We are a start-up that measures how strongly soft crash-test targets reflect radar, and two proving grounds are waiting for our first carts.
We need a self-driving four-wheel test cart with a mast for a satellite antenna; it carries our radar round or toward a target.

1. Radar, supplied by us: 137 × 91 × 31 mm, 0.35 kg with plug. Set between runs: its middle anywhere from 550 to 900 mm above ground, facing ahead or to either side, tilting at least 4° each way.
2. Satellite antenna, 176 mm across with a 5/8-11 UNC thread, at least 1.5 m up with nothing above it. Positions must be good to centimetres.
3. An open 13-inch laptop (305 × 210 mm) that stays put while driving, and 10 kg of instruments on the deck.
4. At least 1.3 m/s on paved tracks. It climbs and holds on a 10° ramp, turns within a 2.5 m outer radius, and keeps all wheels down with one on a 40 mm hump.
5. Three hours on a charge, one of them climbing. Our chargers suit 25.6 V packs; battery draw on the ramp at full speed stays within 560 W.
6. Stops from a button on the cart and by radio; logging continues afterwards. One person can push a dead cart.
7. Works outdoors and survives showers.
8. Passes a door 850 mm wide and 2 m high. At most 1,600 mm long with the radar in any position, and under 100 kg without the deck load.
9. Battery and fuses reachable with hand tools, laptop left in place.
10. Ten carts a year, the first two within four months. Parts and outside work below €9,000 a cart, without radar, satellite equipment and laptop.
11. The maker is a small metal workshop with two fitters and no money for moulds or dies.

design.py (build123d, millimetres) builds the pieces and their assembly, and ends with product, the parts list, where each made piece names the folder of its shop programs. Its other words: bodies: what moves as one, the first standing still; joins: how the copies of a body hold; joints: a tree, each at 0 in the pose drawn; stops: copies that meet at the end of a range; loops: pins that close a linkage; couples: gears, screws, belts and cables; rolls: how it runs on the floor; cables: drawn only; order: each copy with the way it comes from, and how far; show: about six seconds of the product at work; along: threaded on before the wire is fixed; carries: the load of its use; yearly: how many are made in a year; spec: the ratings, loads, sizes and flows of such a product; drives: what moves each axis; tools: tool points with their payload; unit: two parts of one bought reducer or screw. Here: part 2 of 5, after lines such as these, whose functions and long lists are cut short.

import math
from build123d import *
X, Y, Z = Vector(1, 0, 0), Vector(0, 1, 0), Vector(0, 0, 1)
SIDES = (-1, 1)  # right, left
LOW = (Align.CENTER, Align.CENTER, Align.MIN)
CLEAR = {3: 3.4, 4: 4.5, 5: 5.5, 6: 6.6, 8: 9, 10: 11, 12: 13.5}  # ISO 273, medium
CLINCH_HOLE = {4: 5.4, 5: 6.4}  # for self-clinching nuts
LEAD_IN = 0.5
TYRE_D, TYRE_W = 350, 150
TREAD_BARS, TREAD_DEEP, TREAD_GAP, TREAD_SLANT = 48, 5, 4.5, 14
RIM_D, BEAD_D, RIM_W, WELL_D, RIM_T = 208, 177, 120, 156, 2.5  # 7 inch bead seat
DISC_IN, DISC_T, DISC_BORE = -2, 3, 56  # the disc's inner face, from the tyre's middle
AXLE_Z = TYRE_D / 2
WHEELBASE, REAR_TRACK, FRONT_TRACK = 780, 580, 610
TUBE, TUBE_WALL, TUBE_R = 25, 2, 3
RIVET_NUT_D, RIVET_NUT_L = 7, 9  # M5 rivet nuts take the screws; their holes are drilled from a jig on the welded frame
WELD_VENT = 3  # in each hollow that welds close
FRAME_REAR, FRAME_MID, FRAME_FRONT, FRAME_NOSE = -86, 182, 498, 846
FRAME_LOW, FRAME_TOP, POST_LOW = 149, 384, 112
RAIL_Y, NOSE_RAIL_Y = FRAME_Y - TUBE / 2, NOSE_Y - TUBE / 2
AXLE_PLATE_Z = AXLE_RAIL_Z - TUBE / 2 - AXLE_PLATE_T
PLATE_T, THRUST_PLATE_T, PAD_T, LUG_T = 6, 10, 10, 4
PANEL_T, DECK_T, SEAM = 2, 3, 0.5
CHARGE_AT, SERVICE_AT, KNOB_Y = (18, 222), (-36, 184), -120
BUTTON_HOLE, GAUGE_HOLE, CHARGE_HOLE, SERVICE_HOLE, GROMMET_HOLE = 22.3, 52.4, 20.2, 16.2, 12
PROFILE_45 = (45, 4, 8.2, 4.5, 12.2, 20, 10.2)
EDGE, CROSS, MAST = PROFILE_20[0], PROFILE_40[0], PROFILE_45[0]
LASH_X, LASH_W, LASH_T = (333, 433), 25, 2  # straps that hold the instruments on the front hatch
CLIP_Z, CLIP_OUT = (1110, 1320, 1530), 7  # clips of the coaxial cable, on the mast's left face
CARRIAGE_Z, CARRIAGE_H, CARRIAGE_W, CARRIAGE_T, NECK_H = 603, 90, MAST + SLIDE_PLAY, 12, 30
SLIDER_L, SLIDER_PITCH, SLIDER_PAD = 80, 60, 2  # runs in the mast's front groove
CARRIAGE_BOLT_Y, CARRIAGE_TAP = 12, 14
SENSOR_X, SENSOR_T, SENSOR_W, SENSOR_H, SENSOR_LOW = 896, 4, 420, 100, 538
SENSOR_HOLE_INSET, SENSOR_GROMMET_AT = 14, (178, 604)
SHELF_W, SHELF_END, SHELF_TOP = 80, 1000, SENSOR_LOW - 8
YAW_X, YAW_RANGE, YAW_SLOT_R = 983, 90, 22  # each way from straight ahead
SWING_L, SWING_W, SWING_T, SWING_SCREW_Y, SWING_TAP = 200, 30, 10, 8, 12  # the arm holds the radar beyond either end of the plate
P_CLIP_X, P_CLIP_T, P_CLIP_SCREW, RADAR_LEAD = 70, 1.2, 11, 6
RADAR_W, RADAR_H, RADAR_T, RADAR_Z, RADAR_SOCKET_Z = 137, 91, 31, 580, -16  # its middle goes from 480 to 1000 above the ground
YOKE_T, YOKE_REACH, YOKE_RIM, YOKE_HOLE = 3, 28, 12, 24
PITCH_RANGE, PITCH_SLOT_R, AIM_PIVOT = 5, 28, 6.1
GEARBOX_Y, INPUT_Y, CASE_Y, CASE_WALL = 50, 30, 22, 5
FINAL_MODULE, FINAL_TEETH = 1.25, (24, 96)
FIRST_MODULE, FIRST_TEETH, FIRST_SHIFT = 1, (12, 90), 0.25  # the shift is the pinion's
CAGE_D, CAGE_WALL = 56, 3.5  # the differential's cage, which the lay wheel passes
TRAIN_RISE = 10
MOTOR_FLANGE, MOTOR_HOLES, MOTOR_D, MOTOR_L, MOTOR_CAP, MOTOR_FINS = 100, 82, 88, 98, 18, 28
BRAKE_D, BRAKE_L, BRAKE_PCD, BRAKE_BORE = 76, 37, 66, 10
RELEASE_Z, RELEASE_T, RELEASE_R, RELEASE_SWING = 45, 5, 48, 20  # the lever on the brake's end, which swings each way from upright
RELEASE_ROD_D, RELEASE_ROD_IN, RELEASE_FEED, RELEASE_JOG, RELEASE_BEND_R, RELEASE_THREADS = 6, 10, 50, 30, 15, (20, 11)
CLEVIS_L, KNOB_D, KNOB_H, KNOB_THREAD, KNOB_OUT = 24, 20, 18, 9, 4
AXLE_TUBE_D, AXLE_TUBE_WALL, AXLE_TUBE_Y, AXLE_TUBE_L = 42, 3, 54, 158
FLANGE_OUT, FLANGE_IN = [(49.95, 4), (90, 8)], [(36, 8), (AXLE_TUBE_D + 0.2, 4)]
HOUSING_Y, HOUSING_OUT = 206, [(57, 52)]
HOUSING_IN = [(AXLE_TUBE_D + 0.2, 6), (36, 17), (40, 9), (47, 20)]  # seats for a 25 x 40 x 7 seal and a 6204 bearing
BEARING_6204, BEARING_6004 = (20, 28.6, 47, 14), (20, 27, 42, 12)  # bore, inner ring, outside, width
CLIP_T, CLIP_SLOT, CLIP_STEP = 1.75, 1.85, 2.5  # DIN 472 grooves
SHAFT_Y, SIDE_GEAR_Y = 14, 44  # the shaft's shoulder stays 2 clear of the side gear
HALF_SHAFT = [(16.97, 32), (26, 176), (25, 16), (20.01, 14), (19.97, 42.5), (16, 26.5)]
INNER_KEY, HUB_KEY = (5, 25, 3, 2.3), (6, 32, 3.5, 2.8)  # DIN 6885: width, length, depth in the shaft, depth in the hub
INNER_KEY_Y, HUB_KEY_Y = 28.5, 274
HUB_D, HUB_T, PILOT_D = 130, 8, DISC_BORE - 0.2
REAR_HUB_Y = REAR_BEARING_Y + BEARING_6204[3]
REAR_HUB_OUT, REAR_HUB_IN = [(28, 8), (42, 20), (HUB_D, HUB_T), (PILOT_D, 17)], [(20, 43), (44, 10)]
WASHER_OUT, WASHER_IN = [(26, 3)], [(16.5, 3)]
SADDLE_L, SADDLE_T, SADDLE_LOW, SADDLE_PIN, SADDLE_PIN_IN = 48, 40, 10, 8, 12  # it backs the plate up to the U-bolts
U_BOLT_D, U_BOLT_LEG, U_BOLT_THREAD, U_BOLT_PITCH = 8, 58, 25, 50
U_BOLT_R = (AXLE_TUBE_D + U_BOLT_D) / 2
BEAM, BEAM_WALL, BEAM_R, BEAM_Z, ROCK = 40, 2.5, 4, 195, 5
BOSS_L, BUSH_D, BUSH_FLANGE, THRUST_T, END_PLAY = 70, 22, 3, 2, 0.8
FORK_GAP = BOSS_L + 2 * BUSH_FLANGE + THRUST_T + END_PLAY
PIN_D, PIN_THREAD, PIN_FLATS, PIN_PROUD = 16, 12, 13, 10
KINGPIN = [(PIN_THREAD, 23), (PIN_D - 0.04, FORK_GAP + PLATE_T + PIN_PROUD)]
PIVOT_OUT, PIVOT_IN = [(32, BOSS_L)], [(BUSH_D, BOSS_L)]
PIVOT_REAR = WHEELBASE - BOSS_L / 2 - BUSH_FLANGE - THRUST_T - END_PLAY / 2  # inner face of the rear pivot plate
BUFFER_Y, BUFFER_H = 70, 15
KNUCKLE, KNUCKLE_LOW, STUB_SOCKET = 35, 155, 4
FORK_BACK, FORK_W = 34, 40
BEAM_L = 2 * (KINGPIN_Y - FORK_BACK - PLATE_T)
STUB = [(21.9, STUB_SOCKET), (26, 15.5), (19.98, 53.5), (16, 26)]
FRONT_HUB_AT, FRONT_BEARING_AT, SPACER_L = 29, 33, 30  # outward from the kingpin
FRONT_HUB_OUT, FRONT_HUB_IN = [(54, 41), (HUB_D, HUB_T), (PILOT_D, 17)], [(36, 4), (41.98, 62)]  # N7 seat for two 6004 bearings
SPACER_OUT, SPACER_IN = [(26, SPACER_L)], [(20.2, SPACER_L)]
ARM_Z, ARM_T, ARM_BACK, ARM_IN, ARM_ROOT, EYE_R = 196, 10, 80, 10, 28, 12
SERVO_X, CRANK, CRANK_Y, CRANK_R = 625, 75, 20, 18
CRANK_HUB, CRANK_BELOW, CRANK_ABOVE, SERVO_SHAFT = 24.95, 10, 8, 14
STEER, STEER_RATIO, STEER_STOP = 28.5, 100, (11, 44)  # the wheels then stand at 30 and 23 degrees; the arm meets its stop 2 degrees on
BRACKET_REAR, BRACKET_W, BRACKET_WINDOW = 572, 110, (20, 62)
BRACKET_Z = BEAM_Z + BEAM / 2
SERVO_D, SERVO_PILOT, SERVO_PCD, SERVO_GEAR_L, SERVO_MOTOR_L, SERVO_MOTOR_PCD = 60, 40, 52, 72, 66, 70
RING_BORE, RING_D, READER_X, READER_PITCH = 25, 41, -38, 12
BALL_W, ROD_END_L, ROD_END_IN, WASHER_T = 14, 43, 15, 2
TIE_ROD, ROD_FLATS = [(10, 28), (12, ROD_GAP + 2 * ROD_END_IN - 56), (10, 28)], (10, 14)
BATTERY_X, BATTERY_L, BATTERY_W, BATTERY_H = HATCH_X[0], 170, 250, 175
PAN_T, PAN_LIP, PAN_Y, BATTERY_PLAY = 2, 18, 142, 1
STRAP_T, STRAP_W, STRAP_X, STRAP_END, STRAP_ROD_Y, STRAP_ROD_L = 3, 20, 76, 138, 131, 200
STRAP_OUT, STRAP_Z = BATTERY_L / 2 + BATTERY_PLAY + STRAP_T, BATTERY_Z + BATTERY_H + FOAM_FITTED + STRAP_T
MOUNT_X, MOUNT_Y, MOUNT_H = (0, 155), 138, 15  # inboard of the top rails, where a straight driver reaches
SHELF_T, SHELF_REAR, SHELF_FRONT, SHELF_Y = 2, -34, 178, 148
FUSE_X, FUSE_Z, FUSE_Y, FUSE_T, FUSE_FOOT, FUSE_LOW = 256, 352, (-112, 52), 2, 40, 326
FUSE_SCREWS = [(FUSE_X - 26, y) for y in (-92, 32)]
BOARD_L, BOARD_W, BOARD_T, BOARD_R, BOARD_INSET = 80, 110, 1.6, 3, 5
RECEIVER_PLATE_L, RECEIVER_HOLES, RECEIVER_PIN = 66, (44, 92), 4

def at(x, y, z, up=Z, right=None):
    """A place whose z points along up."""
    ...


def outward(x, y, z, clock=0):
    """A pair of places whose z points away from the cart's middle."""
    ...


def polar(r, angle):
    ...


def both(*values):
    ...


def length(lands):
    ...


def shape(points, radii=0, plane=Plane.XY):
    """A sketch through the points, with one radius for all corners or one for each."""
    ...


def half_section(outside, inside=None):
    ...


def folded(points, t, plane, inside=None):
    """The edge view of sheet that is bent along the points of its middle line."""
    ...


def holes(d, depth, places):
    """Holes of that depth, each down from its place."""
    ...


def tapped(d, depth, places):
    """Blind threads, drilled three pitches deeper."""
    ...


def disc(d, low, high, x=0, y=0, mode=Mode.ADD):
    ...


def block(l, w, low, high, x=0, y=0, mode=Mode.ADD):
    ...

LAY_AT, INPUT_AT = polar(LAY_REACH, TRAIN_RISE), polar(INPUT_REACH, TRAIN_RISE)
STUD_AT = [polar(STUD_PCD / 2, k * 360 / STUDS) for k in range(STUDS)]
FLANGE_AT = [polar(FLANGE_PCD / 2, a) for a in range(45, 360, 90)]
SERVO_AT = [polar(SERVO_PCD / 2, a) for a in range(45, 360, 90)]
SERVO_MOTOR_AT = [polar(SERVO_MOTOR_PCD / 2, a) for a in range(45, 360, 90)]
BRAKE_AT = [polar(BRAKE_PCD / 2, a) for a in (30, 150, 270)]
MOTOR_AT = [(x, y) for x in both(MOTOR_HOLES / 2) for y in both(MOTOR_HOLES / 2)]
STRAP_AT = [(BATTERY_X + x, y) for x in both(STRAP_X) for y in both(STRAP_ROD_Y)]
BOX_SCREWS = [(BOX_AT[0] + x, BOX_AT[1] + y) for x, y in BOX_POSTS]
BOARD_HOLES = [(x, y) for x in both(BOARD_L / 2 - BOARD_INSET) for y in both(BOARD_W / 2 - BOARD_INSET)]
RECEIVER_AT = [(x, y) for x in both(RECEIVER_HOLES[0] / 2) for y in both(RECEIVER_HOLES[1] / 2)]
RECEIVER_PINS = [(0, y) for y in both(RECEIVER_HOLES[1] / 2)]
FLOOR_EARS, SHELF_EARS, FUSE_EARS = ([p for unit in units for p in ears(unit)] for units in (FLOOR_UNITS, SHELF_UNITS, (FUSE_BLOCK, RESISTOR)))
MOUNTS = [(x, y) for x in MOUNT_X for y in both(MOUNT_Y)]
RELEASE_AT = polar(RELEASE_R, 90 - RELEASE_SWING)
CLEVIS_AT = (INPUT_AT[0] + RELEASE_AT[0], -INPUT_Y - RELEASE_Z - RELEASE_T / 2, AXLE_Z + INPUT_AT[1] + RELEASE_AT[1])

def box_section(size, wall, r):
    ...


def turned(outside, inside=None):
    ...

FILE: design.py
def arc_slot(radius, middle, swing, d, plane):
    """A slot about the plane's origin, whose ends stop a screw of size d at the swing."""
    half = swing - math.degrees((CLEAR[d] - d) / 2 / radius)
    with BuildSketch(plane) as slot:
        with BuildLine():
            for r in both(CLEAR[d] / 2):
                CenterArc((0, 0), radius + r, middle - half, 2 * half)
            for side in SIDES:
                CenterArc(polar(radius, middle + side * half), CLEAR[d] / 2, middle + side * half, side * 180)
        make_face()
    return slot.sketch


def make_sensor_plate():
    """The origin is on the back face, in the middle of the lower edge."""
    shelf = SHELF_TOP - SENSOR_LOW
    with BuildPart() as plate:
        with BuildSketch(Plane.YZ):
            with Locations((0, SENSOR_H / 2)):
                RectangleRounded(SENSOR_W, SENSOR_H, 5)
            with Locations((0, SENSOR_H / 2)):
                with GridLocations(SENSOR_W - 2 * SENSOR_HOLE_INSET, SENSOR_H - 2 * SENSOR_HOLE_INSET, 2, 2):
                    Circle(CLEAR[6] / 2, mode=Mode.SUBTRACT)  # for further sensors
        extrude(amount=SENSOR_T)
        extrude(folded([(SENSOR_T / 2, SENSOR_T), (SENSOR_T / 2, shelf - SENSOR_T / 2), (SHELF_END - SENSOR_X, shelf - SENSOR_T / 2)], SENSOR_T, Plane.XZ), amount=SHELF_W / 2, both=True)
        fillet(plate.edges().filter_by(Axis.Z).group_by(Axis.X)[-1], 10)
        holes(CLEAR[8], SENSOR_T, [at(SENSOR_T, y, CARRIAGE_Z + NECK_H / 2 - SENSOR_LOW, X) for y in both(CARRIAGE_BOLT_Y)])
        holes(GROMMET_HOLE, SENSOR_T, [at(SENSOR_T, SENSOR_GROMMET_AT[0], SENSOR_GROMMET_AT[1] - SENSOR_LOW, X)])
        holes(AIM_PIVOT, SENSOR_T, [(YAW_X - SENSOR_X, 0, shelf)])
        extrude(arc_slot(YAW_SLOT_R, 180, YAW_RANGE, 5, Plane((YAW_X - SENSOR_X, 0, shelf))), amount=SENSOR_T, dir=-Z, mode=Mode.SUBTRACT)
    return plate.part


def make_radar_arm():
    """Swings on the shelf. The origin is under it, on the yaw axis; the clamping screw stands in its tail."""
    with BuildPart() as arm:
        block(SWING_L + YAW_SLOT_R, SWING_W, 0, SWING_T, (SWING_L - YAW_SLOT_R) / 2)
        disc(SWING_W, 0, SWING_T, -YAW_SLOT_R)
        for d, x, y in ((6, 0, 0), (5, -YAW_SLOT_R, 0), (4, P_CLIP_X, P_CLIP_SCREW / 2)):
            holes(d, SWING_T, [(x, y, SWING_T)])
        tapped(5, SWING_TAP, [at(SWING_L, y, SWING_T / 2, X) for y in both(SWING_SCREW_Y)])
    return arm.part


def make_radar_yoke():
    """Lies behind the radar's face. The origin is on the arm's end, level with its underside."""
    y, pivot, tip = (RADAR_W + YOKE_T) / 2, RADAR_Z - SHELF_TOP, YOKE_REACH + YOKE_RIM
    with BuildPart() as yoke:
        extrude(folded([(tip, -y), (YOKE_T / 2, -y), (YOKE_T / 2, y), (tip, y)], YOKE_T, Plane.XY), amount=pivot + YOKE_RIM, dir=Z)
        fillet(yoke.edges().filter_by(Axis.Y).group_by(Axis.X)[-1], 8)
        holes(AIM_PIVOT, 2 * y + YOKE_T, [at(YOKE_REACH, y + YOKE_T / 2, pivot, Y)])
        extrude(arc_slot(PITCH_SLOT_R, 270, PITCH_RANGE, 5, Plane((YOKE_REACH, 0, pivot), x_dir=X, z_dir=-Y)), amount=y + YOKE_T, both=True, mode=Mode.SUBTRACT)
        holes(CLEAR[5], YOKE_T, [at(YOKE_T, y, SWING_T / 2, X) for y in both(SWING_SCREW_Y)])
        holes(YOKE_HOLE, YOKE_T, [at(YOKE_T, 0, pivot + RADAR_SOCKET_Z, X)])  # for the radar's plug
    return yoke.part


# ---- Rear axle. Turned pieces stand along z with their inner end at the origin.

def make_axle_tube():
    with BuildPart() as tube:
        with BuildSketch():
            Circle(AXLE_TUBE_D / 2)
            Circle(AXLE_TUBE_D / 2 - AXLE_TUBE_WALL, mode=Mode.SUBTRACT)
        extrude(amount=AXLE_TUBE_L)
    return tube.part


def make_axle_flange():
    with BuildPart() as flange:
        revolve(half_section(FLANGE_OUT, FLANGE_IN), Axis.Z)
        holes(CLEAR[6], FLANGE_OUT[1][1], [(x, y, length(FLANGE_OUT)) for x, y in FLANGE_AT])
    return flange.part


HOUSING_GROOVE = (BEARING_6204[2] + CLIP_STEP, REAR_HUB_Y - HOUSING_Y)  # diameter, and where it begins
FRONT_GROOVE = (BEARING_6004[2] + CLIP_STEP, FRONT_BEARING_AT + 2 * BEARING_6004[3] + SPACER_L - FRONT_HUB_AT)


def make_bearing_housing():
    with BuildPart() as housing:
        revolve(half_section(HOUSING_OUT, HOUSING_IN), Axis.Z)
        disc(HOUSING_GROOVE[0], HOUSING_GROOVE[1], HOUSING_GROOVE[1] + CLIP_SLOT, mode=Mode.SUBTRACT)
    return housing.part


SADDLE_TOP = AXLE_PLATE_Z - AXLE_Z


def make_saddle():
    """Welded on the axle tube, whose middle is the origin; it takes the drive's torque into the frame."""
    with BuildPart() as saddle:
        with BuildSketch():
            with Locations((0, (SADDLE_LOW + SADDLE_TOP) / 2)):
                RectangleRounded(SADDLE_L, SADDLE_TOP - SADDLE_LOW, 2)
            Circle(AXLE_TUBE_D / 2, mode=Mode.SUBTRACT)
        extrude(amount=SADDLE_T / 2, both=True)
        holes(SADDLE_PIN, SADDLE_PIN_IN, [at(0, SADDLE_TOP, 0, Y)])
    return saddle.part


def make_u_bolt():
    with BuildPart() as bolt:
        with BuildLine(Plane.XZ):
            Line((-U_BOLT_R, U_BOLT_LEG), (-U_BOLT_R, 0))
            CenterArc((0, 0), U_BOLT_R, 180, 180)
            Line((U_BOLT_R, 0), (U_BOLT_R, U_BOLT_LEG))
        with BuildSketch(Plane((-U_BOLT_R, 0, U_BOLT_LEG))):
            Circle(U_BOLT_D / 2)
        sweep()
    return bolt.part


def key_floor(key, d, z):
    return at(0, d / 2 - key[2], z, Y, Z)


def key_seat(key, d, z):
    """A closed keyway in a shaft along z, on its +y side."""
    with BuildSketch(key_floor(key, d, z)) as seat:
        SlotOverall(key[1], key[0])
    return seat.sketch


def keyway(key, d, low, high):
    """An open keyway in a hub along z, on its +y side."""
    block(key[0], d / 2 + key[3], low, high, 0, (d / 2 + key[3]) / 2, Mode.SUBTRACT)


SHAFT_KEYS = [(INNER_KEY, 17, INNER_KEY_Y - SHAFT_Y), (HUB_KEY, 20, HUB_KEY_Y - SHAFT_Y)]


def make_half_shaft():
    with BuildPart() as shaft:
        revolve(half_section(HALF_SHAFT), Axis.Z)
        for key, d, z in SHAFT_KEYS:
            extrude(key_seat(key, d, z), amount=key[0], mode=Mode.SUBTRACT)
    return shaft.part


def make_rear_hub():
    with BuildPart() as hub:
        revolve(half_section(REAR_HUB_OUT, REAR_HUB_IN), Axis.Z)
        keyway(HUB_KEY, REAR_HUB_IN[0][0], 0, REAR_HUB_IN[0][1])
        holes(10, HUB_T, [(x, y, length(REAR_HUB_OUT[:3])) for x, y in STUD_AT])
    return hub.part


def make_axle_washer():
    return turned(WASHER_OUT, WASHER_IN)


RELEASE_ROD_X = CLEVIS_AT[0] - CLEVIS_L + RELEASE_ROD_IN  # its front end
RELEASE_ROD_L, RELEASE_OFFSET = RELEASE_ROD_X - FRAME_REAR + PANEL_T + KNOB_OUT + KNOB_THREAD, CLEVIS_AT[1] - KNOB_Y
RELEASE_SLANT = (RELEASE_OFFSET - 2 * (RELEASE_BEND_R - polar(RELEASE_BEND_R, RELEASE_JOG)[0])) / math.sin(math.radians(RELEASE_JOG))
RELEASE_TAIL = RELEASE_ROD_L - RELEASE_FEED - 2 * polar(RELEASE_BEND_R, RELEASE_JOG)[1] - polar(RELEASE_SLANT, RELEASE_JOG)[0]


def make_release_rod():
    """Leads from the brake's lever to the knob on the rear panel; pulled out, it lets the cart be pushed."""
    with BuildPart() as rod:
        with BuildLine():
            leg = Line((0, 0), (RELEASE_FEED, 0))
            for turn, long in ((RELEASE_JOG, RELEASE_SLANT), (-RELEASE_JOG, RELEASE_TAIL)):
                bend = JernArc(leg @ 1, leg % 1, RELEASE_BEND_R, turn)
                leg = Line(bend @ 1, bend @ 1 + bend % 1 * long)
        with BuildSketch(Plane.YZ):
            Circle(RELEASE_ROD_D / 2)
        sweep()
    return rod.part


# ---- Front axle

def make_beam():
    with BuildPart() as beam:
        extrude(box_section(BEAM, BEAM_WALL, BEAM_R), amount=BEAM_L / 2, both=True)
        holes(PIVOT_OUT[0][0] + 0.2, BEAM, [at(0, BEAM / 2, 0, Y)])
        holes(WELD_VENT, 2 * BEAM_WALL, [at(x, 0, -BEAM / 2, -Z) for x in both(BEAM_L / 4)])
    return beam.part


def make_pivot_boss():
    return turned(PIVOT_OUT, PIVOT_IN)


def make_fork():
    """The origin is on the kingpin, on top of the lower lug; the back lies toward -y."""
    low, high, back = -PLATE_T / 2, FORK_GAP + PLATE_T / 2, -FORK_BACK - PLATE_T / 2
    with BuildPart() as fork:
        extrude(folded([(FORK_W / 2, low), (back, low), (back, high), (FORK_W / 2, high)], PLATE_T, Plane.YZ), amount=FORK_W / 2, both=True)
        fillet(fork.edges().filter_by(Axis.Z).group_by(Axis.Y)[-1], FORK_W / 2 - 2)
        holes(PIN_D, PLATE_T, [(0, 0, FORK_GAP + PLATE_T)])
        holes(PIN_THREAD + 0.2, PLATE_T, [(0, 0, 0)])
    return fork.part


def make_servo_bracket():
    """The origin is under it, on the servo's axis."""
    rear, front = BRACKET_REAR - SERVO_X, WHEELBASE + BEAM / 2 - BEAM_R - 4 - SERVO_X
    with BuildPart() as bracket:
        extrude(shape([(rear, -BRACKET_W / 4), (-SERVO_D / 4, -BRACKET_W / 2), (front, -BRACKET_W / 2), (front, BRACKET_W / 2), (-SERVO_D / 4, BRACKET_W / 2), (rear, BRACKET_W / 4)], 6), amount=PLATE_T, dir=Z)
        with BuildSketch():
            with Locations((PIVOT_REAR - 2 * BRACKET_WINDOW[0] + 6 - SERVO_X, 0)):
                RectangleRounded(4 * BRACKET_WINDOW[0], BRACKET_WINDOW[1], 6)  # the rear pivot plate hangs through it
        extrude(amount=PLATE_T, mode=Mode.SUBTRACT)
        holes(SERVO_PILOT + 0.3, PLATE_T, [(0, 0, PLATE_T)])
        holes(CLEAR[5], PLATE_T, [(x, y, PLATE_T) for x, y in SERVO_AT])
        holes(CLEAR[8], PLATE_T, [(STEER_STOP[0], y, PLATE_T) for y in both(STEER_STOP[1])])
        holes(3, PLATE_T, [(READER_X, y, PLATE_T) for y in both(READER_PITCH / 2)])
    return bracket.part


def make_knuckle_boss():
    with BuildPart() as boss:
        with BuildSketch():
            RectangleRounded(KNUCKLE, KNUCKLE, 2)
        extrude(amount=BOSS_L)
        holes(BUSH_D, BOSS_L, [(0, 0, BOSS_L)])
        chamfer(boss.edges().filter_by(GeomType.CIRCLE).group_by(SortBy.RADIUS)[-1], LEAD_IN)
        holes(22, STUB_SOCKET, [at(0, KNUCKLE / 2, AXLE_Z - KNUCKLE_LOW, Y)])  # locates the stub for welding
    return boss.part


def make_stub_axle():
    return turned(STUB)


def make_steering_arm():
    """The origin is on the kingpin, at half thickness; turned over, it is the other side's."""
    root, eye = -KNUCKLE / 2, (-ARM_BACK, -ARM_IN)
    with BuildPart() as arm:
        with BuildSketch():
            with BuildLine():
                Polyline((eye[0], eye[1] + EYE_R), (root, ARM_ROOT / 2), (root, -ARM_ROOT / 2), (eye[0], eye[1] - EYE_R))
                ThreePointArc((eye[0], eye[1] - EYE_R), (eye[0] - EYE_R, eye[1]), (eye[0], eye[1] + EYE_R))
            make_face()
        extrude(amount=ARM_T / 2, both=True)
        holes(10, ARM_T, [(*eye, ARM_T / 2)])
    return arm.part


def make_kingpin():
    """Its shoulder is drawn against one lug, so the nut never pinches the bushes. It is also the beam's pivot pin."""
    with BuildPart() as pin:
        revolve(half_section(KINGPIN), Axis.Z)
        for side in SIDES:
            block(PIN_D, 4, length(KINGPIN) - PIN_PROUD + 1, length(KINGPIN), 0, side * (PIN_FLATS / 2 + 2), Mode.SUBTRACT)
    return pin.part


def make_front_hub():
    with BuildPart() as hub:
        revolve(half_section(FRONT_HUB_OUT, FRONT_HUB_IN), Axis.Z)
        disc(FRONT_GROOVE[0], FRONT_GROOVE[1], FRONT_GROOVE[1] + CLIP_SLOT, mode=Mode.SUBTRACT)
        holes(10, HUB_T, [(x, y, length(FRONT_HUB_OUT[:2])) for x, y in STUD_AT])
    return hub.part


def make_hub_spacer():
    return turned(SPACER_OUT, SPACER_IN)


def crank_outline():
    spread = math.degrees(math.atan2(CRANK_Y, CRANK) - math.asin((CRANK_R - EYE_R) / math.hypot(CRANK, CRANK_Y)))
    hub, eye = polar(CRANK_R, 90 + spread), polar(EYE_R, 90 + spread)
    eye = (CRANK + eye[0], CRANK_Y + eye[1])
    with BuildSketch() as flat:
        with BuildLine():
            RadiusArc((-CRANK_R, 0), hub, CRANK_R)
            Line(hub, eye)
            RadiusArc(eye, (CRANK + EYE_R, CRANK_Y), EYE_R)
            Line((CRANK + EYE_R, CRANK_Y), (CRANK + EYE_R, 0))
            mirror(about=Plane.XZ)
        make_face()
    return flat.sketch


def make_centre_arm():
    with BuildPart() as arm:
        extrude(crank_outline(), amount=ARM_T, dir=Z)
        disc(CRANK_HUB, -CRANK_BELOW, ARM_T + CRANK_ABOVE)  # the upper end carries the encoder's ring
        holes(SERVO_SHAFT, CRANK_BELOW + ARM_T + CRANK_ABOVE, [(0, 0, ARM_T + CRANK_ABOVE)])
        keyway(INNER_KEY, SERVO_SHAFT, -CRANK_BELOW, ARM_T + CRANK_ABOVE)
        holes(10, ARM_T, [(CRANK, y, ARM_T) for y in both(CRANK_Y)])
    return arm.part


def make_tie_rod():
    """Right-hand thread at the origin and left-hand at the far end, so that turning it sets the toe."""
    with BuildPart() as rod:
        revolve(half_section(TIE_ROD), Axis.Z)
        for side in SIDES:
            block(TIE_ROD[1][0], 4, (length(TIE_ROD) - ROD_FLATS[1]) / 2, (length(TIE_ROD) + ROD_FLATS[1]) / 2, 0, side * (ROD_FLATS[0] / 2 + 2), Mode.SUBTRACT)
    return rod.part


# ---- Battery and electronics

def make_battery_tray():
    x = (BATTERY_L + PAN_T) / 2 + BATTERY_PLAY
    with BuildPart() as pan:
        extrude(folded([(-x, PAN_LIP), (-x, PAN_T / 2), (x, PAN_T / 2), (x, PAN_LIP)], PAN_T, Plane.XZ), amount=PAN_Y, both=True)
        fillet(pan.edges().filter_by(Axis.X).group_by(Axis.Z)[-1], 4)
        holes(CLEAR[5], PAN_T, [(x - BATTERY_X, y, PAN_T) for x, y in STRAP_AT])
    return pan.part


def make_battery_strap():
    """An angle over one top edge of the battery, drawn down on two rods. It lies along x with its corner on the axis."""
    with BuildPart() as strap:
        extrude(shape([(0, 0), (STRAP_W, 0), (STRAP_W, STRAP_T), (STRAP_T, STRAP_T), (STRAP_T, STRAP_W), (0, STRAP_W)], plane=Plane.YZ), amount=STRAP_END, both=True)
        holes(CLEAR[5], STRAP_T, [(x, STRAP_OUT - STRAP_X, STRAP_T) for x in both(STRAP_ROD_Y)])
    return strap.part


def make_electronics_tray():
    with BuildPart() as tray:
        with BuildSketch():
            with Locations(((SHELF_REAR + SHELF_FRONT) / 2, 0)):
                RectangleRounded(SHELF_FRONT - SHELF_REAR, 2 * SHELF_Y, 6)
        extrude(amount=SHELF_T)
        for spots, d in ((MOUNTS + BOX_SCREWS, CLEAR[4]), (SHELF_EARS, CLINCH_HOLE[4])):
            holes(d, SHELF_T, [(x, y, SHELF_T) for x, y in spots])
    return tray.part


def make_fuse_bracket():
    """Hangs under the deck. The origin is on its face, level with the fuses."""
    top, (right, left) = FRAME_TOP - FUSE_Z, FUSE_Y
    with BuildPart() as bracket:
        extrude(folded([(-FUSE_FOOT, top - FUSE_T / 2), (-FUSE_T / 2, top - FUSE_T / 2), (-FUSE_T / 2, FUSE_LOW - FUSE_Z)], FUSE_T, Plane.XZ.offset(-right)), amount=left - right, dir=Y)
        fillet(bracket.edges().filter_by(Axis.X).group_by(Axis.Z)[0] + bracket.edges().filter_by(Axis.Z).group_by(Axis.X)[0], 4)
        holes(CLINCH_HOLE[4], FUSE_T, [at(0, y, z, X) for y, z in FUSE_EARS] + [(x - FUSE_X, y, top) for x, y in FUSE_SCREWS])
    return bracket.part


def make_receiver_plate():
    """Welded across the nose's bottom rails; its holes lie between the top rails, open from above."""
    with BuildPart() as plate:
        with BuildSketch():
            RectangleRounded(RECEIVER_PLATE_L, 2 * NOSE_RAIL_Y, 5)
        extrude(amount=LUG_T)
        holes(RECEIVER_PIN, LUG_T, [(x, y, LUG_T) for x, y in RECEIVER_PINS])
        holes(4, LUG_T, [(x, y, LUG_T) for x, y in RECEIVER_AT])
    return plate.part


def make_control_board():
    with BuildPart() as board:
        with BuildSketch():
            RectangleRounded(BOARD_L, BOARD_W, BOARD_R)
        extrude(amount=BOARD_T)
        holes(3.2, BOARD_T, [(x, y, BOARD_T) for x, y in BOARD_HOLES])
    return board.part


# ---- Standard parts

CAP_HEAD = {3: (5.5, 2.5), 4: (7, 3), 5: (8.5, 4), 6: (10, 5), 8: (13, 6), 12: (18, 10)}  # ISO 4762: head, key
BUTTON_HEAD = {4: (7.6, 2.2, 2.5), 5: (9.5, 2.75, 3), 6: (10.5, 3.3, 4), 8: (14, 4.4, 5)}  # ISO 7380: head, height, key
NUT = {4: (7, 3.2, 5), 5: (8, 4.7, 6.2), 6: (10, 5.2, 7), 8: (13, 6.8, 9.2), 10: (16, 8.4, 11.4), 12: (18, 10.8, 14.4), 16: (24, 14.8, 19.6)}  # flats, height, height with an insert
CLINCH = {4: (7.9, 2), 5: (8.7, 2)}


def hexagon(flats, z):
    with BuildSketch(Plane.XY.offset(z)) as flat:
        RegularPolygon(flats / 2, 6, major_radius=False)
    return flat.sketch


def spun(points):
    return shape(points, plane=Plane.XZ)


def shank(d, long):
    return [(d / 2, 0), (d / 2, 0.5 - long), (d / 2 - 0.5, -long), (0, -long)]


def make_cap_screw(d, long):
    head, key = CAP_HEAD[d]
    with BuildPart() as screw:
        revolve(spun([(0, d), (head / 2 - d / 10, d), (head / 2, 0.9 * d), (head / 2, 0), *shank(d, long)]), Axis.Z)
        extrude(hexagon(key, d), amount=-0.55 * d, mode=Mode.SUBTRACT)
    return screw.part


def make_button_screw(d, long):
    head, high, key = BUTTON_HEAD[d]
    with BuildPart() as screw:
        with BuildSketch(Plane.XZ):
            with BuildLine():
                Polyline((head / 2, high / 7), (head / 2, 0), *shank(d, long), (0, high), (0.62 * key, high))
                RadiusArc((0.62 * key, high), (head / 2, high / 7), 0.7 * head)
            make_face()
        revolve(axis=Axis.Z)
        extrude(hexagon(key, high), amount=-0.6 * high, mode=Mode.SUBTRACT)
    return screw.part


def make_hex_bolt(d, long, high=6.4):
    with BuildPart() as bolt:
        revolve(spun([(0, 0), *shank(d, long)]), Axis.Z)
        extrude(hexagon(NUT[d][0], 0), amount=high)
    return bolt.part


def make_nut(d, high=None, insert=False):
    flats, plain, tall = NUT[d]
    high = high or plain
    with BuildPart() as nut:
        extrude(hexagon(flats, 0), amount=high)
        revolve(spun([(0, 0), (flats / 2, 0), (0.6 * flats, flats / 13), (0.6 * flats, high - flats / 13), (flats / 2, high), (0, high)]), Axis.Z, mode=Mode.INTERSECT)
        if insert:
            with Locations((0, 0, high)):
                Cone(0.47 * flats, 0.4 * flats, tall - high, align=LOW)
        disc(d, 0, tall, mode=Mode.SUBTRACT)
    return nut.part


def make_threaded_rod(d, long):
    with BuildPart() as rod:
        revolve(spun([(0, 0), *shank(d, long)]), Axis.Z)
    return rod.part


def make_wheel_nut():
    with BuildPart() as nut:
        extrude(hexagon(15, 0), amount=10)
        revolve(spun([(0, 0), (10.9, 0), (10.9, 1.5), (7.4, 3), (0, 3)]), Axis.Z)  # the teeth under its flange are left off
        disc(10, 0, 10, mode=Mode.SUBTRACT)
    return nut.part


def make_ring(bore, outside, high):
    with BuildPart() as ring:
        disc(outside, 0, high)
        disc(bore, 0, high, mode=Mode.SUBTRACT)
    return ring.part


def make_clinch_nut(d):
    with BuildPart() as nut:
        disc(CLINCH[d][0], 0, CLINCH[d][1])
        disc(CLINCH_HOLE[d], -0.9, 0)
        disc(d, -1, CLINCH[d][1], mode=Mode.SUBTRACT)
    return nut.part


def make_rivet_nut():
    with BuildPart() as nut:
        disc(RIVET_NUT_D, -RIVET_NUT_L, 0)  # its thin head and the bulge behind the wall are left off
        disc(5, -RIVET_NUT_L, 0, mode=Mode.SUBTRACT)
        disc(5.8, -3, 0, mode=Mode.SUBTRACT)
    return nut.part


def make_tube_plug(head=2, thread=None):
    inside = TUBE - 2 * TUBE_WALL
    with BuildPart() as plug:
        with BuildSketch():
            RectangleRounded(TUBE, TUBE, TUBE_R)
        extrude(amount=head)
        with BuildSketch():
            RectangleRounded(inside, inside, TUBE_R - TUBE_WALL)
            Rectangle(inside - 4, inside - 4, mode=Mode.SUBTRACT)
        extrude(amount=-10)  # its ribs are drawn as crushed
        if thread:
            disc(2 * thread, -6, 0)
            disc(thread, -6, head, mode=Mode.SUBTRACT)
    return plug.part


def make_grooved_pin(d, long):
    with BuildPart() as pin:
        disc(d, 0, long)  # the ridges beside its grooves, which make it 0.2 thicker at one end, are left off
        chamfer(pin.edges().filter_by(GeomType.CIRCLE), d / 10)
    return pin.part


def make_key(key):
    with BuildPart() as bar:
        with BuildSketch():
            SlotOverall(key[1], key[0])
        extrude(amount=key[0])
        chamfer(bar.faces().sort_by(Axis.Z)[0].edges() + bar.faces().sort_by(Axis.Z)[-1].edges(), 0.3)
    return bar.part


def make_bearing_ring(bearing, outer):
    bore, inner, outside, wide = bearing
    with BuildPart() as ring:
        disc(outside if outer else inner, 0, wide)
        disc(inner + 0.6 if outer else bore, 0, wide, mode=Mode.SUBTRACT)
        chamfer(ring.edges().filter_by(GeomType.CIRCLE).group_by(SortBy.RADIUS)[-1 if outer else 0], 0.3)
    return ring.part


def make_circlip(bore):
    outer, wide, lug, gap = (bore + CLIP_STEP) / 2, 4.2, 6, 7.2
    with BuildPart() as clip:
        with BuildSketch():
            Circle(outer + wide)
            with Locations((0, -0.2 * wide)):
                Circle(outer - 0.8 * wide, mode=Mode.SUBTRACT)
            with Locations((0, -outer)):
                Rectangle(gap + 11, 2 * lug + 1)
            Circle(outer, mode=Mode.INTERSECT)
            Rectangle(gap, 2 * outer, align=(Align.CENTER, Align.MAX), mode=Mode.SUBTRACT)
            with Locations(*[(x, 4.2 - outer) for x in both(gap / 2 + 2.5)]):
                Circle(1.25, mode=Mode.SUBTRACT)  # for the pliers
        extrude(amount=CLIP_T)
    return clip.part


def make_shaft_seal():
    r, h, w = 12.5, 7.5, 7
    ring = [(0.93, 0), (1, 0.1), (1, 0.9), (0.93, 1), (0.76, 1), (0.72, 0.95), (0.72, 0.28)]
    lip = [(0.3, 0.28), (0.25, 0.42), (0.36, 0.56), (0.4, 0.7), (0.36, 0.88), (0.23, 0.95), (0, 0.72), (0.2, 0.28), (0.22, 0)]
    with BuildPart() as seal:
        revolve(spun([(r + a * h, b * w) for a, b in ring] + [(r + a * w, b * w) for a, b in lip]), Axis.Z)
    return seal.part


def make_bush():
    with BuildPart() as bush:
        disc(BUSH_D, BUSH_FLANGE - 16, 0)  # it comes 0.05 over and is drawn as pressed in
        disc(28, 0, BUSH_FLANGE)
        disc(PIN_D, -16, BUSH_FLANGE, mode=Mode.SUBTRACT)
        rims = bush.edges().filter_by(GeomType.CIRCLE).group_by(Axis.Z)
        chamfer(rims[0] + rims[-1], 0.4)
    return bush.part


BALL_D = 19.05


def make_rod_end():
    with BuildPart() as body:
        Cylinder(13, 10.5, rotation=(90, 0, 0))
        fillet(body.edges().filter_by(GeomType.CIRCLE), 1.5)
        disc(15, -ROD_END_L, -11.3)
        extrude(hexagon(17, -ROD_END_L), amount=6.5)
        disc(10, -ROD_END_L, 20 - ROD_END_L, mode=Mode.SUBTRACT)
        holes(21.1, 0.5, outward(0, 5.25, 0))
        Sphere(BALL_D / 2 + 0.03, mode=Mode.SUBTRACT)
    return body.part


def make_rod_ball():
    with BuildPart() as ball:
        Sphere(BALL_D / 2)
        Box(2 * BALL_D, BALL_W, 2 * BALL_D, mode=Mode.INTERSECT)
        Cylinder(5, BALL_W, rotation=(90, 0, 0), mode=Mode.SUBTRACT)
    return ball.part


def make_clevis():
    """DIN 71752 G 6 x 12. Its pin lies along z through the origin, and its thread toward -x."""
    with BuildPart() as clevis:
        block(24, 12, -6, 6, -5)
        chamfer(clevis.edges().filter_by(Axis.Z).group_by(Axis.X)[-1], 3)
        with Locations(at(-CLEVIS_L, 0, 0, X)):
            Cylinder(5, CLEVIS_L - 12, align=LOW)
        block(24, 12, -3, 3, mode=Mode.SUBTRACT)
        holes(6.05, 12, [(0, 0, 6)])
        holes(RELEASE_ROD_D, CLEVIS_L - 12, [at(-CLEVIS_L, 0, 0, -X)])
    return clevis.part


def make_ball_knob():
    with BuildPart() as knob:
        with Locations((0, 0, KNOB_H - KNOB_D / 2)):
            Sphere(KNOB_D / 2)
        split(bisect_by=Plane.XY)
        disc(RELEASE_ROD_D, 0, KNOB_THREAD + 2, mode=Mode.SUBTRACT)
    return knob.part


def make_slider():
    """Lies along x in a groove of the mast, whose face is z = 0; it has 0.1 of play on each side of the lips."""
    lip, neck = PROFILE_45[3], PROFILE_45[2] / 2 - 0.1
    half = [(15, SLIDER_PAD), (15, 0.1), (neck, 0.1), (neck, -lip - 0.1), (8, -lip - 0.1), (8, -lip - 3), (6, -lip - 5)]
    with BuildPart() as slider:
        extrude(shape(half + [(-y, z) for y, z in half[::-1]], plane=Plane.YZ), amount=SLIDER_L / 2, both=True)
        holes(6, SLIDER_PAD + lip + 5, [(x, 0, SLIDER_PAD) for x in both(SLIDER_PITCH / 2)])
    return slider.part


def make_p_clip():
    """The cable runs along y above the origin."""
    r, t = RADAR_LEAD / 2, P_CLIP_T
    with BuildPart() as clip:
        with BuildSketch(Plane.XZ):
            with Locations((0, r + t)):
                Circle(r + t)
            Rectangle(P_CLIP_SCREW + 5, 2 * t, align=(Align.MIN, Align.MIN))  # its two legs are drawn as one
            with Locations((0, r + t)):
                Circle(r, mode=Mode.SUBTRACT)
        extrude(amount=5, both=True)
        holes(CLEAR[4], 2 * t, [(P_CLIP_SCREW, 0, 2 * t)])
    return clip.part


def make_slot_nut(d):
    half = [(6.75, 0), (6.75, -4), (4.35, -6.4)]
    with BuildPart() as nut:
        extrude(shape([(3.9, 1.2), (3.9, 0), *half, *[(-y, z) for y, z in half[::-1]], (-3.9, 0), (-3.9, 1.2)], plane=Plane.YZ.offset(-8)), amount=22, dir=X)
        with Locations((11.65, 0, -5.95)):
            Sphere(1.75)  # the sprung ball
        disc(d, -8, 2, mode=Mode.SUBTRACT)
    return nut.part


def make_hammer_nut():
    with BuildPart() as nut:
        extrude(shape([(-5, 0), (-5, -1.6), (-3.5, -3.1), (3.5, -3.1), (5, -1.6), (5, 0)], plane=Plane.YZ), amount=2.9, both=True)
        block(5.8, 5.8, 0, 1.3)
        disc(5, -4, 2, mode=Mode.SUBTRACT)
    return nut.part


def make_lashing_strap():
    """Lies along y, drawn tight across the empty deck; its loose end is left off."""
    with BuildPart() as strap:
        block(LASH_W, 2 * RAIL_Y + EDGE, 0, LASH_T)
        block(32, 45, 0, 14, 0, -110)  # cam buckle
        holes(CLEAR[5], LASH_T, [(0, y, LASH_T) for y in both(RAIL_Y)])
    return strap.part


def make_end_cap(sizes):
    with BuildPart() as cap:
        with BuildSketch():
            RectangleRounded(sizes[0], sizes[0], sizes[1])
        extrude(amount=3)
        chamfer(cap.edges().group_by(Axis.Z)[-1], 0.8)
        disc(sizes[6] + 0.08, -8, 0)  # free, its two legs stand 0.4 wider than the core hole; they are drawn sprung in
        block(sizes[6] / 4, 2 * sizes[6], -8, 0, mode=Mode.SUBTRACT)
    return cap.part


LEVER_HUB, LEVER_SEAT, LEVER_HIGH, LEVER_L, LEVER_STUD = 18.5, 6, 26, 63, 20


def make_lever_insert():
    with BuildPart() as insert:
        revolve(spun([(0, LEVER_HIGH - 1), (4.2, LEVER_HIGH - 1), (4.2, 22), (2.2, 22), (2.2, 14), (5.7, 14), (5.7, LEVER_SEAT), (6.5, LEVER_SEAT), (6.5, 0), *shank(8, LEVER_STUD)]), Axis.Z)
    return insert.part


def make_lever_handle():
    with BuildPart() as lever:
        for x, z, w, h in [(0, 18, 11.5, 9), (19, 22, 10, 8), (41, 31, 12, 8), (LEVER_L, 35, 12.5, 7.5)]:
            with BuildSketch(Plane((x, 0, z), x_dir=Y, z_dir=X)):
                Ellipse(w / 2, h / 2)
        loft()
        fillet(lever.edges().group_by(Axis.X)[-1], 1.8)
        with Locations((0, 0, LEVER_SEAT)):
            Cone(LEVER_HUB / 2, 0.44 * LEVER_HUB, LEVER_HIGH - LEVER_SEAT, align=LOW)
        for d, low, high in ((11.6, LEVER_SEAT, 14.2), (4.6, LEVER_SEAT, LEVER_HIGH), (8.7, 17, LEVER_HIGH)):
            disc(d, low, high, mode=Mode.SUBTRACT)
    return lever.part


def make_rubber_mount():
    with BuildPart() as mount:
        disc(15, 0, MOUNT_H)
        disc(4, -10, MOUNT_H + 10)
    return mount.part


def make_axle_buffer():
    with BuildPart() as buffer:
        disc(20, 0, BUFFER_H)
        disc(6, -12, 0)
    return buffer.part

def make_grommet(t, bore):
    r, way = GROMMET_HOLE / 2, bore / 2
    with BuildPart() as grommet:
        revolve(shape([(way, 2), (8, 2), (8, 0), (r, 0), (r, -t), (r + 0.7, -t), (r - 0.7, -t - 3), (way, -t - 3)], [0.8, 1, 0, 0, 0, 0, 0, 0.5], Plane.XZ), Axis.Z)
    return grommet.part


def make_gland(d, ways, lead):
    """Drawn tightened on its leads."""
    with BuildPart() as gland:
        disc(d + 1, 0, d + 7)
        fillet(gland.edges().group_by(Axis.Z)[-1], 2)
        extrude(hexagon(d + 3, 0), amount=5)
        extrude(hexagon(d + 3, 6), amount=d / 2)
        disc(d, -8, 0)
        holes(lead, d + 15, [(x, y, d + 7) for x, y in ways])
    return gland.part


def make_cable_clip():
    """A quarter turn wedges its foot under the groove's lips. The cable runs along y."""
    lip = PROFILE_45[3]
    with BuildPart() as clip:
        with BuildSketch():
            RectangleRounded(18, 12, 2)
        extrude(amount=CLIP_OUT + 4)
        block(8, 7, -lip, 0)
        block(15, 7, -lip - 2.5, -lip)
        holes(4, 12, [at(0, 6, CLIP_OUT, Y)])
        block(3, 12, CLIP_OUT, CLIP_OUT + 4, mode=Mode.SUBTRACT)
    return clip.part


def make_panel_nut(d, flats, high):
    with BuildPart() as nut:
        extrude(hexagon(flats, 0), amount=high)
        disc(d, 0, high, mode=Mode.SUBTRACT)
    return nut.part


# ---- Wheels, along z with the outer side up and the tyre's middle at the origin

RIM_SEAT = [(RIM_D / 2, RIM_W / 2 + 7), (RIM_D / 2 - 4, RIM_W / 2), (BEAD_D / 2, RIM_W / 2), (BEAD_D / 2, 42), (WELL_D / 2, 28)]  # the tyre's side of the rim


def make_rim():
    back = [(RIM_D / 2 - 2, RIM_W / 2 + 8.5), (RIM_D / 2 - 5.5, RIM_W / 2 + RIM_T), (BEAD_D / 2 - RIM_T, RIM_W / 2 + RIM_T), (BEAD_D / 2 - RIM_T, 43), (WELL_D / 2 - RIM_T, 29)]
    mirrored = lambda points: [(r, -z) for r, z in points[::-1]]
    dish = [(DISC_BORE / 2, DISC_IN), (69, DISC_IN), (WELL_D / 2 - 1, DISC_IN + 7), (WELL_D / 2 - 1, DISC_IN + 11), (68, DISC_IN + DISC_T), (DISC_BORE / 2, DISC_IN + DISC_T)]
    with BuildPart() as rim:
        revolve(shape(RIM_SEAT + mirrored(RIM_SEAT) + mirrored(back)[::-1] + back[::-1], [0, 3, 0, 6, 6, 6, 6, 0, 3, 0, 0, 5, 3, 6, 6, 6, 6, 3, 5, 0], Plane.XZ), Axis.Z)
        revolve(spun(dish), Axis.Z)
        holes(CLEAR[10], DISC_T, [(x, y, DISC_IN + DISC_T) for x, y in STUD_AT])
        with Locations(at(-WELL_D / 2 - 3, 0, 34, Vector(0.6, 0, 0.8), Y)):  # valve
            Cone(6, 3.8, 16, align=LOW)
            Cylinder(4, 30, align=LOW)
    return rim.part


CROWN, SHOULDER, WALL_R = (TYRE_D / 2 - 6, 52), (TYRE_D / 2 - 27, TYRE_W / 2 - 1.5), 130


def tyre_half(under):
    """Crown and shoulder, so far under the skin, as points of two arcs."""
    r = TYRE_D / 2 - under
    return [(r, 0), (r - 1.4, 26), (CROWN[0] - under, CROWN[1] - under / 3), (CROWN[0] - 7.4 - 0.7 * under, 66.5 - 0.7 * under), (SHOULDER[0] - under / 4, SHOULDER[1] - under)]


def make_tyre():
    skin, lining, root, above = tyre_half(0), tyre_half(10), tyre_half(TREAD_DEEP), tyre_half(-4)
    with BuildPart() as tyre:
        with BuildSketch(Plane.XZ):
            with BuildLine():
                ThreePointArc(*skin[:3])
                ThreePointArc(*skin[2:])
                ThreePointArc(skin[-1], (WALL_R, TYRE_W / 2), (RIM_D / 2 + 2, RIM_W / 2 + 7))
                Polyline((RIM_D / 2 + 2, RIM_W / 2 + 7), (RIM_D / 2 - 2.5, RIM_W / 2), RIM_SEAT[2], (BEAD_D / 2, RIM_W / 2 - 12), (RIM_D / 2, RIM_W / 2 - 6))
                ThreePointArc((RIM_D / 2, RIM_W / 2 - 6), (WALL_R, TYRE_W / 2 - 7), lining[-1])
                ThreePointArc(*lining[2:])
                ThreePointArc(*lining[:3])
                mirror(about=Plane.XZ)
            make_face()
            with Locations(*[(TYRE_D / 2, z) for z in both(9)]):
                Rectangle(2 * TREAD_DEEP - 2, TREAD_GAP, mode=Mode.SUBTRACT)
        revolve(axis=Axis.Z)
        with BuildSketch(Plane.XZ, mode=Mode.PRIVATE) as groove:
            with BuildLine():
                ThreePointArc((root[0][0] - 0.3, 9), *root[1:3])
                ThreePointArc(*root[2:])
                Polyline(root[-1], (root[-1][0] - 10, TYRE_W / 2 + 2), (above[0][0], TYRE_W / 2 + 2), (above[0][0], 9), (root[0][0] - 0.3, 9))
            make_face()
        bar = extrude(groove.sketch, amount=TREAD_GAP / 2, both=True, mode=Mode.PRIVATE).rotate(Axis.X, TREAD_SLANT)
        add([bar.rotate(Axis.X, turn).rotate(Axis.Z, k * 360 / TREAD_BARS) for k in range(TREAD_BARS) for turn in (0, 180)], mode=Mode.SUBTRACT)
    return tyre.part


# ---- Transaxle, whose pieces stand along z, which is the cart's -y
# Its gears are drawn at their pitch circles

FINAL_R, LAY_R = FINAL_MODULE * FINAL_TEETH[1] / 2, FIRST_MODULE * FIRST_TEETH[1] / 2
FINAL_Z, FIRST_Z, RUN = (-15, -1), (2, 14), 0.05  # faces of the two stages; running clearance


def gear_case(grow):
    with BuildSketch() as case:
        for (x, y), r in (((0, 0), FINAL_R + 2), (LAY_AT, LAY_R + 2), (INPUT_AT, 30)):
            with Locations((x, y)):
                Circle(r + grow)
        fillet(case.vertices().filter_by(lambda v: abs(v.Y - v.X * math.tan(math.radians(TRAIN_RISE))) > 20), 25)
    return case.sketch


def make_gearbox_case():
    bolts = [polar(FINAL_R + 10, a) for a in (70, 125, 235, 300)] + [(LAY_AT[0] + x, LAY_AT[1] + y) for x, y in (polar(LAY_R + 10, a) for a in (95, 275))]
    with BuildPart() as case:
        extrude(gear_case(CASE_WALL), amount=CASE_Y, both=True)
        for side in SIDES:
            revolve(spun([(0, 0), (46, 0), (46, side * CASE_Y), (42, side * (GEARBOX_Y - 16)), (45, side * (GEARBOX_Y - 14)), (45, side * GEARBOX_Y), (0, side * GEARBOX_Y)]), Axis.Z)
        with BuildSketch(Plane.XY.offset(-INPUT_Y)):
            with Locations(INPUT_AT):
                RectangleRounded(MOTOR_FLANGE, MOTOR_FLANGE, 9)
        extrude(amount=13)
        disc(BRAKE_D + 1, CASE_Y - CASE_WALL, INPUT_Y, *INPUT_AT)
        disc(28, -CASE_Y - 5, CASE_Y + 5, *LAY_AT)
        for x, y in bolts:  # the lugs and screws that hold its two halves together
            disc(13, -10, 10, x, y)
            disc(8.5, 10, 15, x, y)
        extrude(gear_case(0), amount=CASE_Y - CASE_WALL, both=True, mode=Mode.SUBTRACT)
        for d, z in ((66, 32), (35, 42), (30, GEARBOX_Y)):
            disc(d, -z, z, mode=Mode.SUBTRACT)
        disc(15, -CASE_Y - 2, CASE_Y + 2, *LAY_AT, Mode.SUBTRACT)
        disc(20, -INPUT_Y, INPUT_Y, *INPUT_AT, Mode.SUBTRACT)
        disc(50, -INPUT_Y, 3 - INPUT_Y, *INPUT_AT, Mode.SUBTRACT)
        for side in SIDES:
            holes(50, FLANGE_OUT[0][1], [at(0, 0, side * GEARBOX_Y, side * Z)])
            holes(6, 13.5, [at(x, y, side * GEARBOX_Y, side * Z) for x, y in FLANGE_AT])
        holes(6, 13, [at(INPUT_AT[0] + x, INPUT_AT[1] + y, -INPUT_Y, -Z) for x, y in MOTOR_AT])
        holes(4, 10, [(INPUT_AT[0] + x, INPUT_AT[1] + y, INPUT_Y) for x, y in BRAKE_AT])
    return case.part


def make_differential():
    """The final wheel on its cage, with the cross pin and the two bevel pinions."""
    with BuildPart() as cage:
        disc(2 * FINAL_R - 2 * RUN, *FINAL_Z)
        disc(42, -31.9, 31.9)
        disc(CAGE_D, -25, 25)
        disc(35 - RUN, -41.9, 41.9)
        disc(CAGE_D - 2 * CAGE_WALL, -20, 20, mode=Mode.SUBTRACT)
        disc(26, -42, 42, mode=Mode.SUBTRACT)
        Cylinder(5, CAGE_D - CAGE_WALL, rotation=(0, 90, 0))
        with Locations(*[at(side * 14, 0, 0, side * X) for side in SIDES]):
            Cone(8.2, 12.2, 7, align=LOW)
    return cage.part


def make_side_gear():
    with BuildPart() as gear:
        revolve(spun([(0, 8.6), (14, 8.6), (21, 12.6), (21, 19.95), (13 - RUN / 2, 19.95), (13 - RUN / 2, SIDE_GEAR_Y), (0, SIDE_GEAR_Y)]), Axis.Z)
        disc(17, SHAFT_Y - 1, GEARBOX_Y, mode=Mode.SUBTRACT)
        keyway(INNER_KEY, 17, SHAFT_Y, GEARBOX_Y)
    return gear.part


def make_lay_shaft():
    with BuildPart() as shaft:
        disc(15 - RUN, -CASE_Y - 1.9, CASE_Y + 1.9)
        disc(FINAL_MODULE * FINAL_TEETH[0] - RUN, *FINAL_Z)
        disc(2 * LAY_R - RUN, *FIRST_Z)
    return shaft.part


BRAKE_KEY, BRAKE_KEY_Z = (3, 12, 1.8, 1.4), INPUT_Y + 12


def make_input_shaft():
    with BuildPart() as shaft:
        disc(20 - RUN, 4 - INPUT_Y, CASE_WALL - CASE_Y + 0.1)
        disc(20 - RUN, CASE_Y - CASE_WALL - 0.1, INPUT_Y + 5)
        disc(23, CASE_WALL - CASE_Y + 0.1, FIRST_Z[0] - 2)
        disc(23, FIRST_Z[1] + 1, CASE_Y - CASE_WALL - 0.1)
        disc(FIRST_MODULE * (FIRST_TEETH[0] + 2 * FIRST_SHIFT) - RUN, -10, FIRST_Z[1] + 1)
        disc(BRAKE_BORE, INPUT_Y, INPUT_Y + 21)
        extrude(key_seat(BRAKE_KEY, BRAKE_BORE, BRAKE_KEY_Z), amount=5, mode=Mode.SUBTRACT)
        extrude(hexagon(11, -INPUT_Y), amount=24, mode=Mode.SUBTRACT)  # the motor's spline
    return shaft.part


def outlets(d, long, places):
    """The strain reliefs in which a unit's own leads are moulded."""
    with Locations(*places):
        Cylinder(d / 2, long, align=LOW)


PHASE_X, PHASE_Z, MOTOR_CAP_D = 53, (34, 44, 54), 56


def make_drive_stator():
    """Finned case with its windings; Hall sensors and encoder lie under the end cap."""
    with BuildPart() as motor:
        with BuildSketch():
            RectangleRounded(MOTOR_FLANGE, MOTOR_FLANGE, 9)
        extrude(amount=8)
        disc(49.95, -3, 0)
        disc(MOTOR_D, 8, MOTOR_L)
        with BuildSketch(Plane.XY.offset(12)):
            with PolarLocations(MOTOR_D / 2, MOTOR_FINS):
                Rectangle(11, 2.5)
        extrude(amount=MOTOR_L - 20)
        disc(MOTOR_CAP_D, MOTOR_L, MOTOR_L + MOTOR_CAP)
        block(12, 20, PHASE_Z[0] - 8, PHASE_Z[-1] + 8, PHASE_X - 6)  # terminal box
        outlets(8, 3, [at(PHASE_X, 0, z, X) for z in PHASE_Z])
        outlets(10, 10, [at(MOTOR_CAP_D / 2 - 2, 0, MOTOR_L + MOTOR_CAP / 2, X)])
        for d, low, high in ((78, 10, 24), (49, 24, 76), (78, 76, 90), (15, -3, MOTOR_L + 4), (46, MOTOR_L + 2, MOTOR_L + MOTOR_CAP - 2)):
            disc(d, low, high, mode=Mode.SUBTRACT)
        holes(CLEAR[6], 8, [(x, y, 8) for x, y in MOTOR_AT])
    return motor.part


def make_drive_rotor():
    with BuildPart() as rotor:
        disc(15 - RUN, -4, MOTOR_L + 9)
        disc(22, 10.1, 89.9)
        disc(48, 24, 76)
        disc(36, MOTOR_L + 7, MOTOR_L + 9)  # encoder disc
        extrude(hexagon(10.95, -4), amount=-18)
    return rotor.part


BRAKE_OUTLET_Z = 28


def make_brake_body():
    """The boss on its end holds the release cam, its detent and its switch."""
    with BuildPart() as body:
        disc(BRAKE_D, 14.7, BRAKE_L)
        chamfer(body.edges().group_by(Axis.Z)[-1], 0.9)
        disc(BRAKE_D, 0, 5)
        for x, y in BRAKE_AT:
            disc(7, 5, 15, x, y)
        for d, top in ((36, RELEASE_Z - RUN), (12, RELEASE_Z + RELEASE_T + RUN)):
            disc(d, BRAKE_L, top)
        disc(18, RELEASE_Z + RELEASE_T + RUN, RELEASE_Z + RELEASE_T + 2)
        block(12, 20, BRAKE_L, BRAKE_L + 6, 22, -8)  # switch
        outlets(9, 8, [at(BRAKE_D / 2 - 2, 0, BRAKE_OUTLET_Z, X)])
        disc(20.5, 0, 24, mode=Mode.SUBTRACT)
        holes(4.3, BRAKE_L, [(x, y, BRAKE_L) for x, y in BRAKE_AT])
    return body.part


def make_brake_lever():
    """Pulled back, its cam lifts the armature and rests in a detent, so that the brake stays off."""
    with BuildPart() as lever:
        with BuildSketch(Plane.XY.offset(RELEASE_Z)):
            Circle(13)
            SlotCenterPoint((RELEASE_AT[0] / 2, RELEASE_AT[1] / 2), RELEASE_AT, 14)
        extrude(amount=RELEASE_T)
        holes(12 + RUN, RELEASE_T, [(0, 0, RELEASE_Z + RELEASE_T)])
        holes(6.1, RELEASE_T, [(*RELEASE_AT, RELEASE_Z + RELEASE_T)])
    return lever.part


def make_brake_plate():
    with BuildPart() as plate:
        disc(BRAKE_D - 1, 10.5, 14.5)
        disc(20.5, 10.5, 14.5, mode=Mode.SUBTRACT)
        holes(7.4, 4, [(x, y, 14.5) for x, y in BRAKE_AT])
    return plate.part


def make_brake_rotor():
    with BuildPart() as rotor:
        disc(56, 5.1, 10.4)
        disc(18, 5.1, 19)
        disc(BRAKE_BORE, 5, 19, mode=Mode.SUBTRACT)
        keyway(BRAKE_KEY, BRAKE_BORE, 5, 19)
    return rotor.part


# ---- Steering servo, with the gearbox's face at z = 0 and its shaft pointing down

SERVO_Z = BRACKET_Z + PLATE_T
SERVO_TIP, SERVO_SHOULDER = ARM_Z - CRANK_BELOW + 0.5 - SERVO_Z, ARM_Z + ARM_T + CRANK_ABOVE - SERVO_Z
SERVO_KEY_Z = (SERVO_TIP + SERVO_SHOULDER) / 2
SERVO_OUTLET_Z, SERVO_OUTLET_L = (24, 52), 8


def make_steering_gearbox():
    with BuildPart() as case:
        disc(SERVO_D, 0, SERVO_GEAR_L - 18)
        disc(SERVO_PILOT, -3, 0)
        with BuildSketch(Plane.XY.offset(SERVO_GEAR_L - 18)):
            RectangleRounded(SERVO_D, SERVO_D, 4)
        extrude(amount=18)
        for d, low, high in ((17, -3, 20), (46, 18, 52), (22, 52, SERVO_GEAR_L), (50, SERVO_GEAR_L - 3, SERVO_GEAR_L)):
            disc(d, low, high, mode=Mode.SUBTRACT)
        holes(5, 11, [at(x, y, 0, -Z) for x, y in SERVO_AT])
        holes(4, 11, [(x, y, SERVO_GEAR_L) for x, y in SERVO_MOTOR_AT])
    return case.part


def make_steering_output():
    with BuildPart() as output:
        disc(SERVO_SHAFT - 0.02, SERVO_TIP, SERVO_SHOULDER)
        disc(17 - RUN, SERVO_SHOULDER, 20)
        disc(44, 18.1, 24)
        for x, y in (polar(14, a) for a in (0, 120, 240)):
            disc(17.8, 24, 50, x, y)  # planets
        extrude(key_seat(INNER_KEY, SERVO_SHAFT, SERVO_KEY_Z), amount=5, mode=Mode.SUBTRACT)
        holes(5, 12.5, [at(0, 0, SERVO_TIP, -Z)])
    return output.part
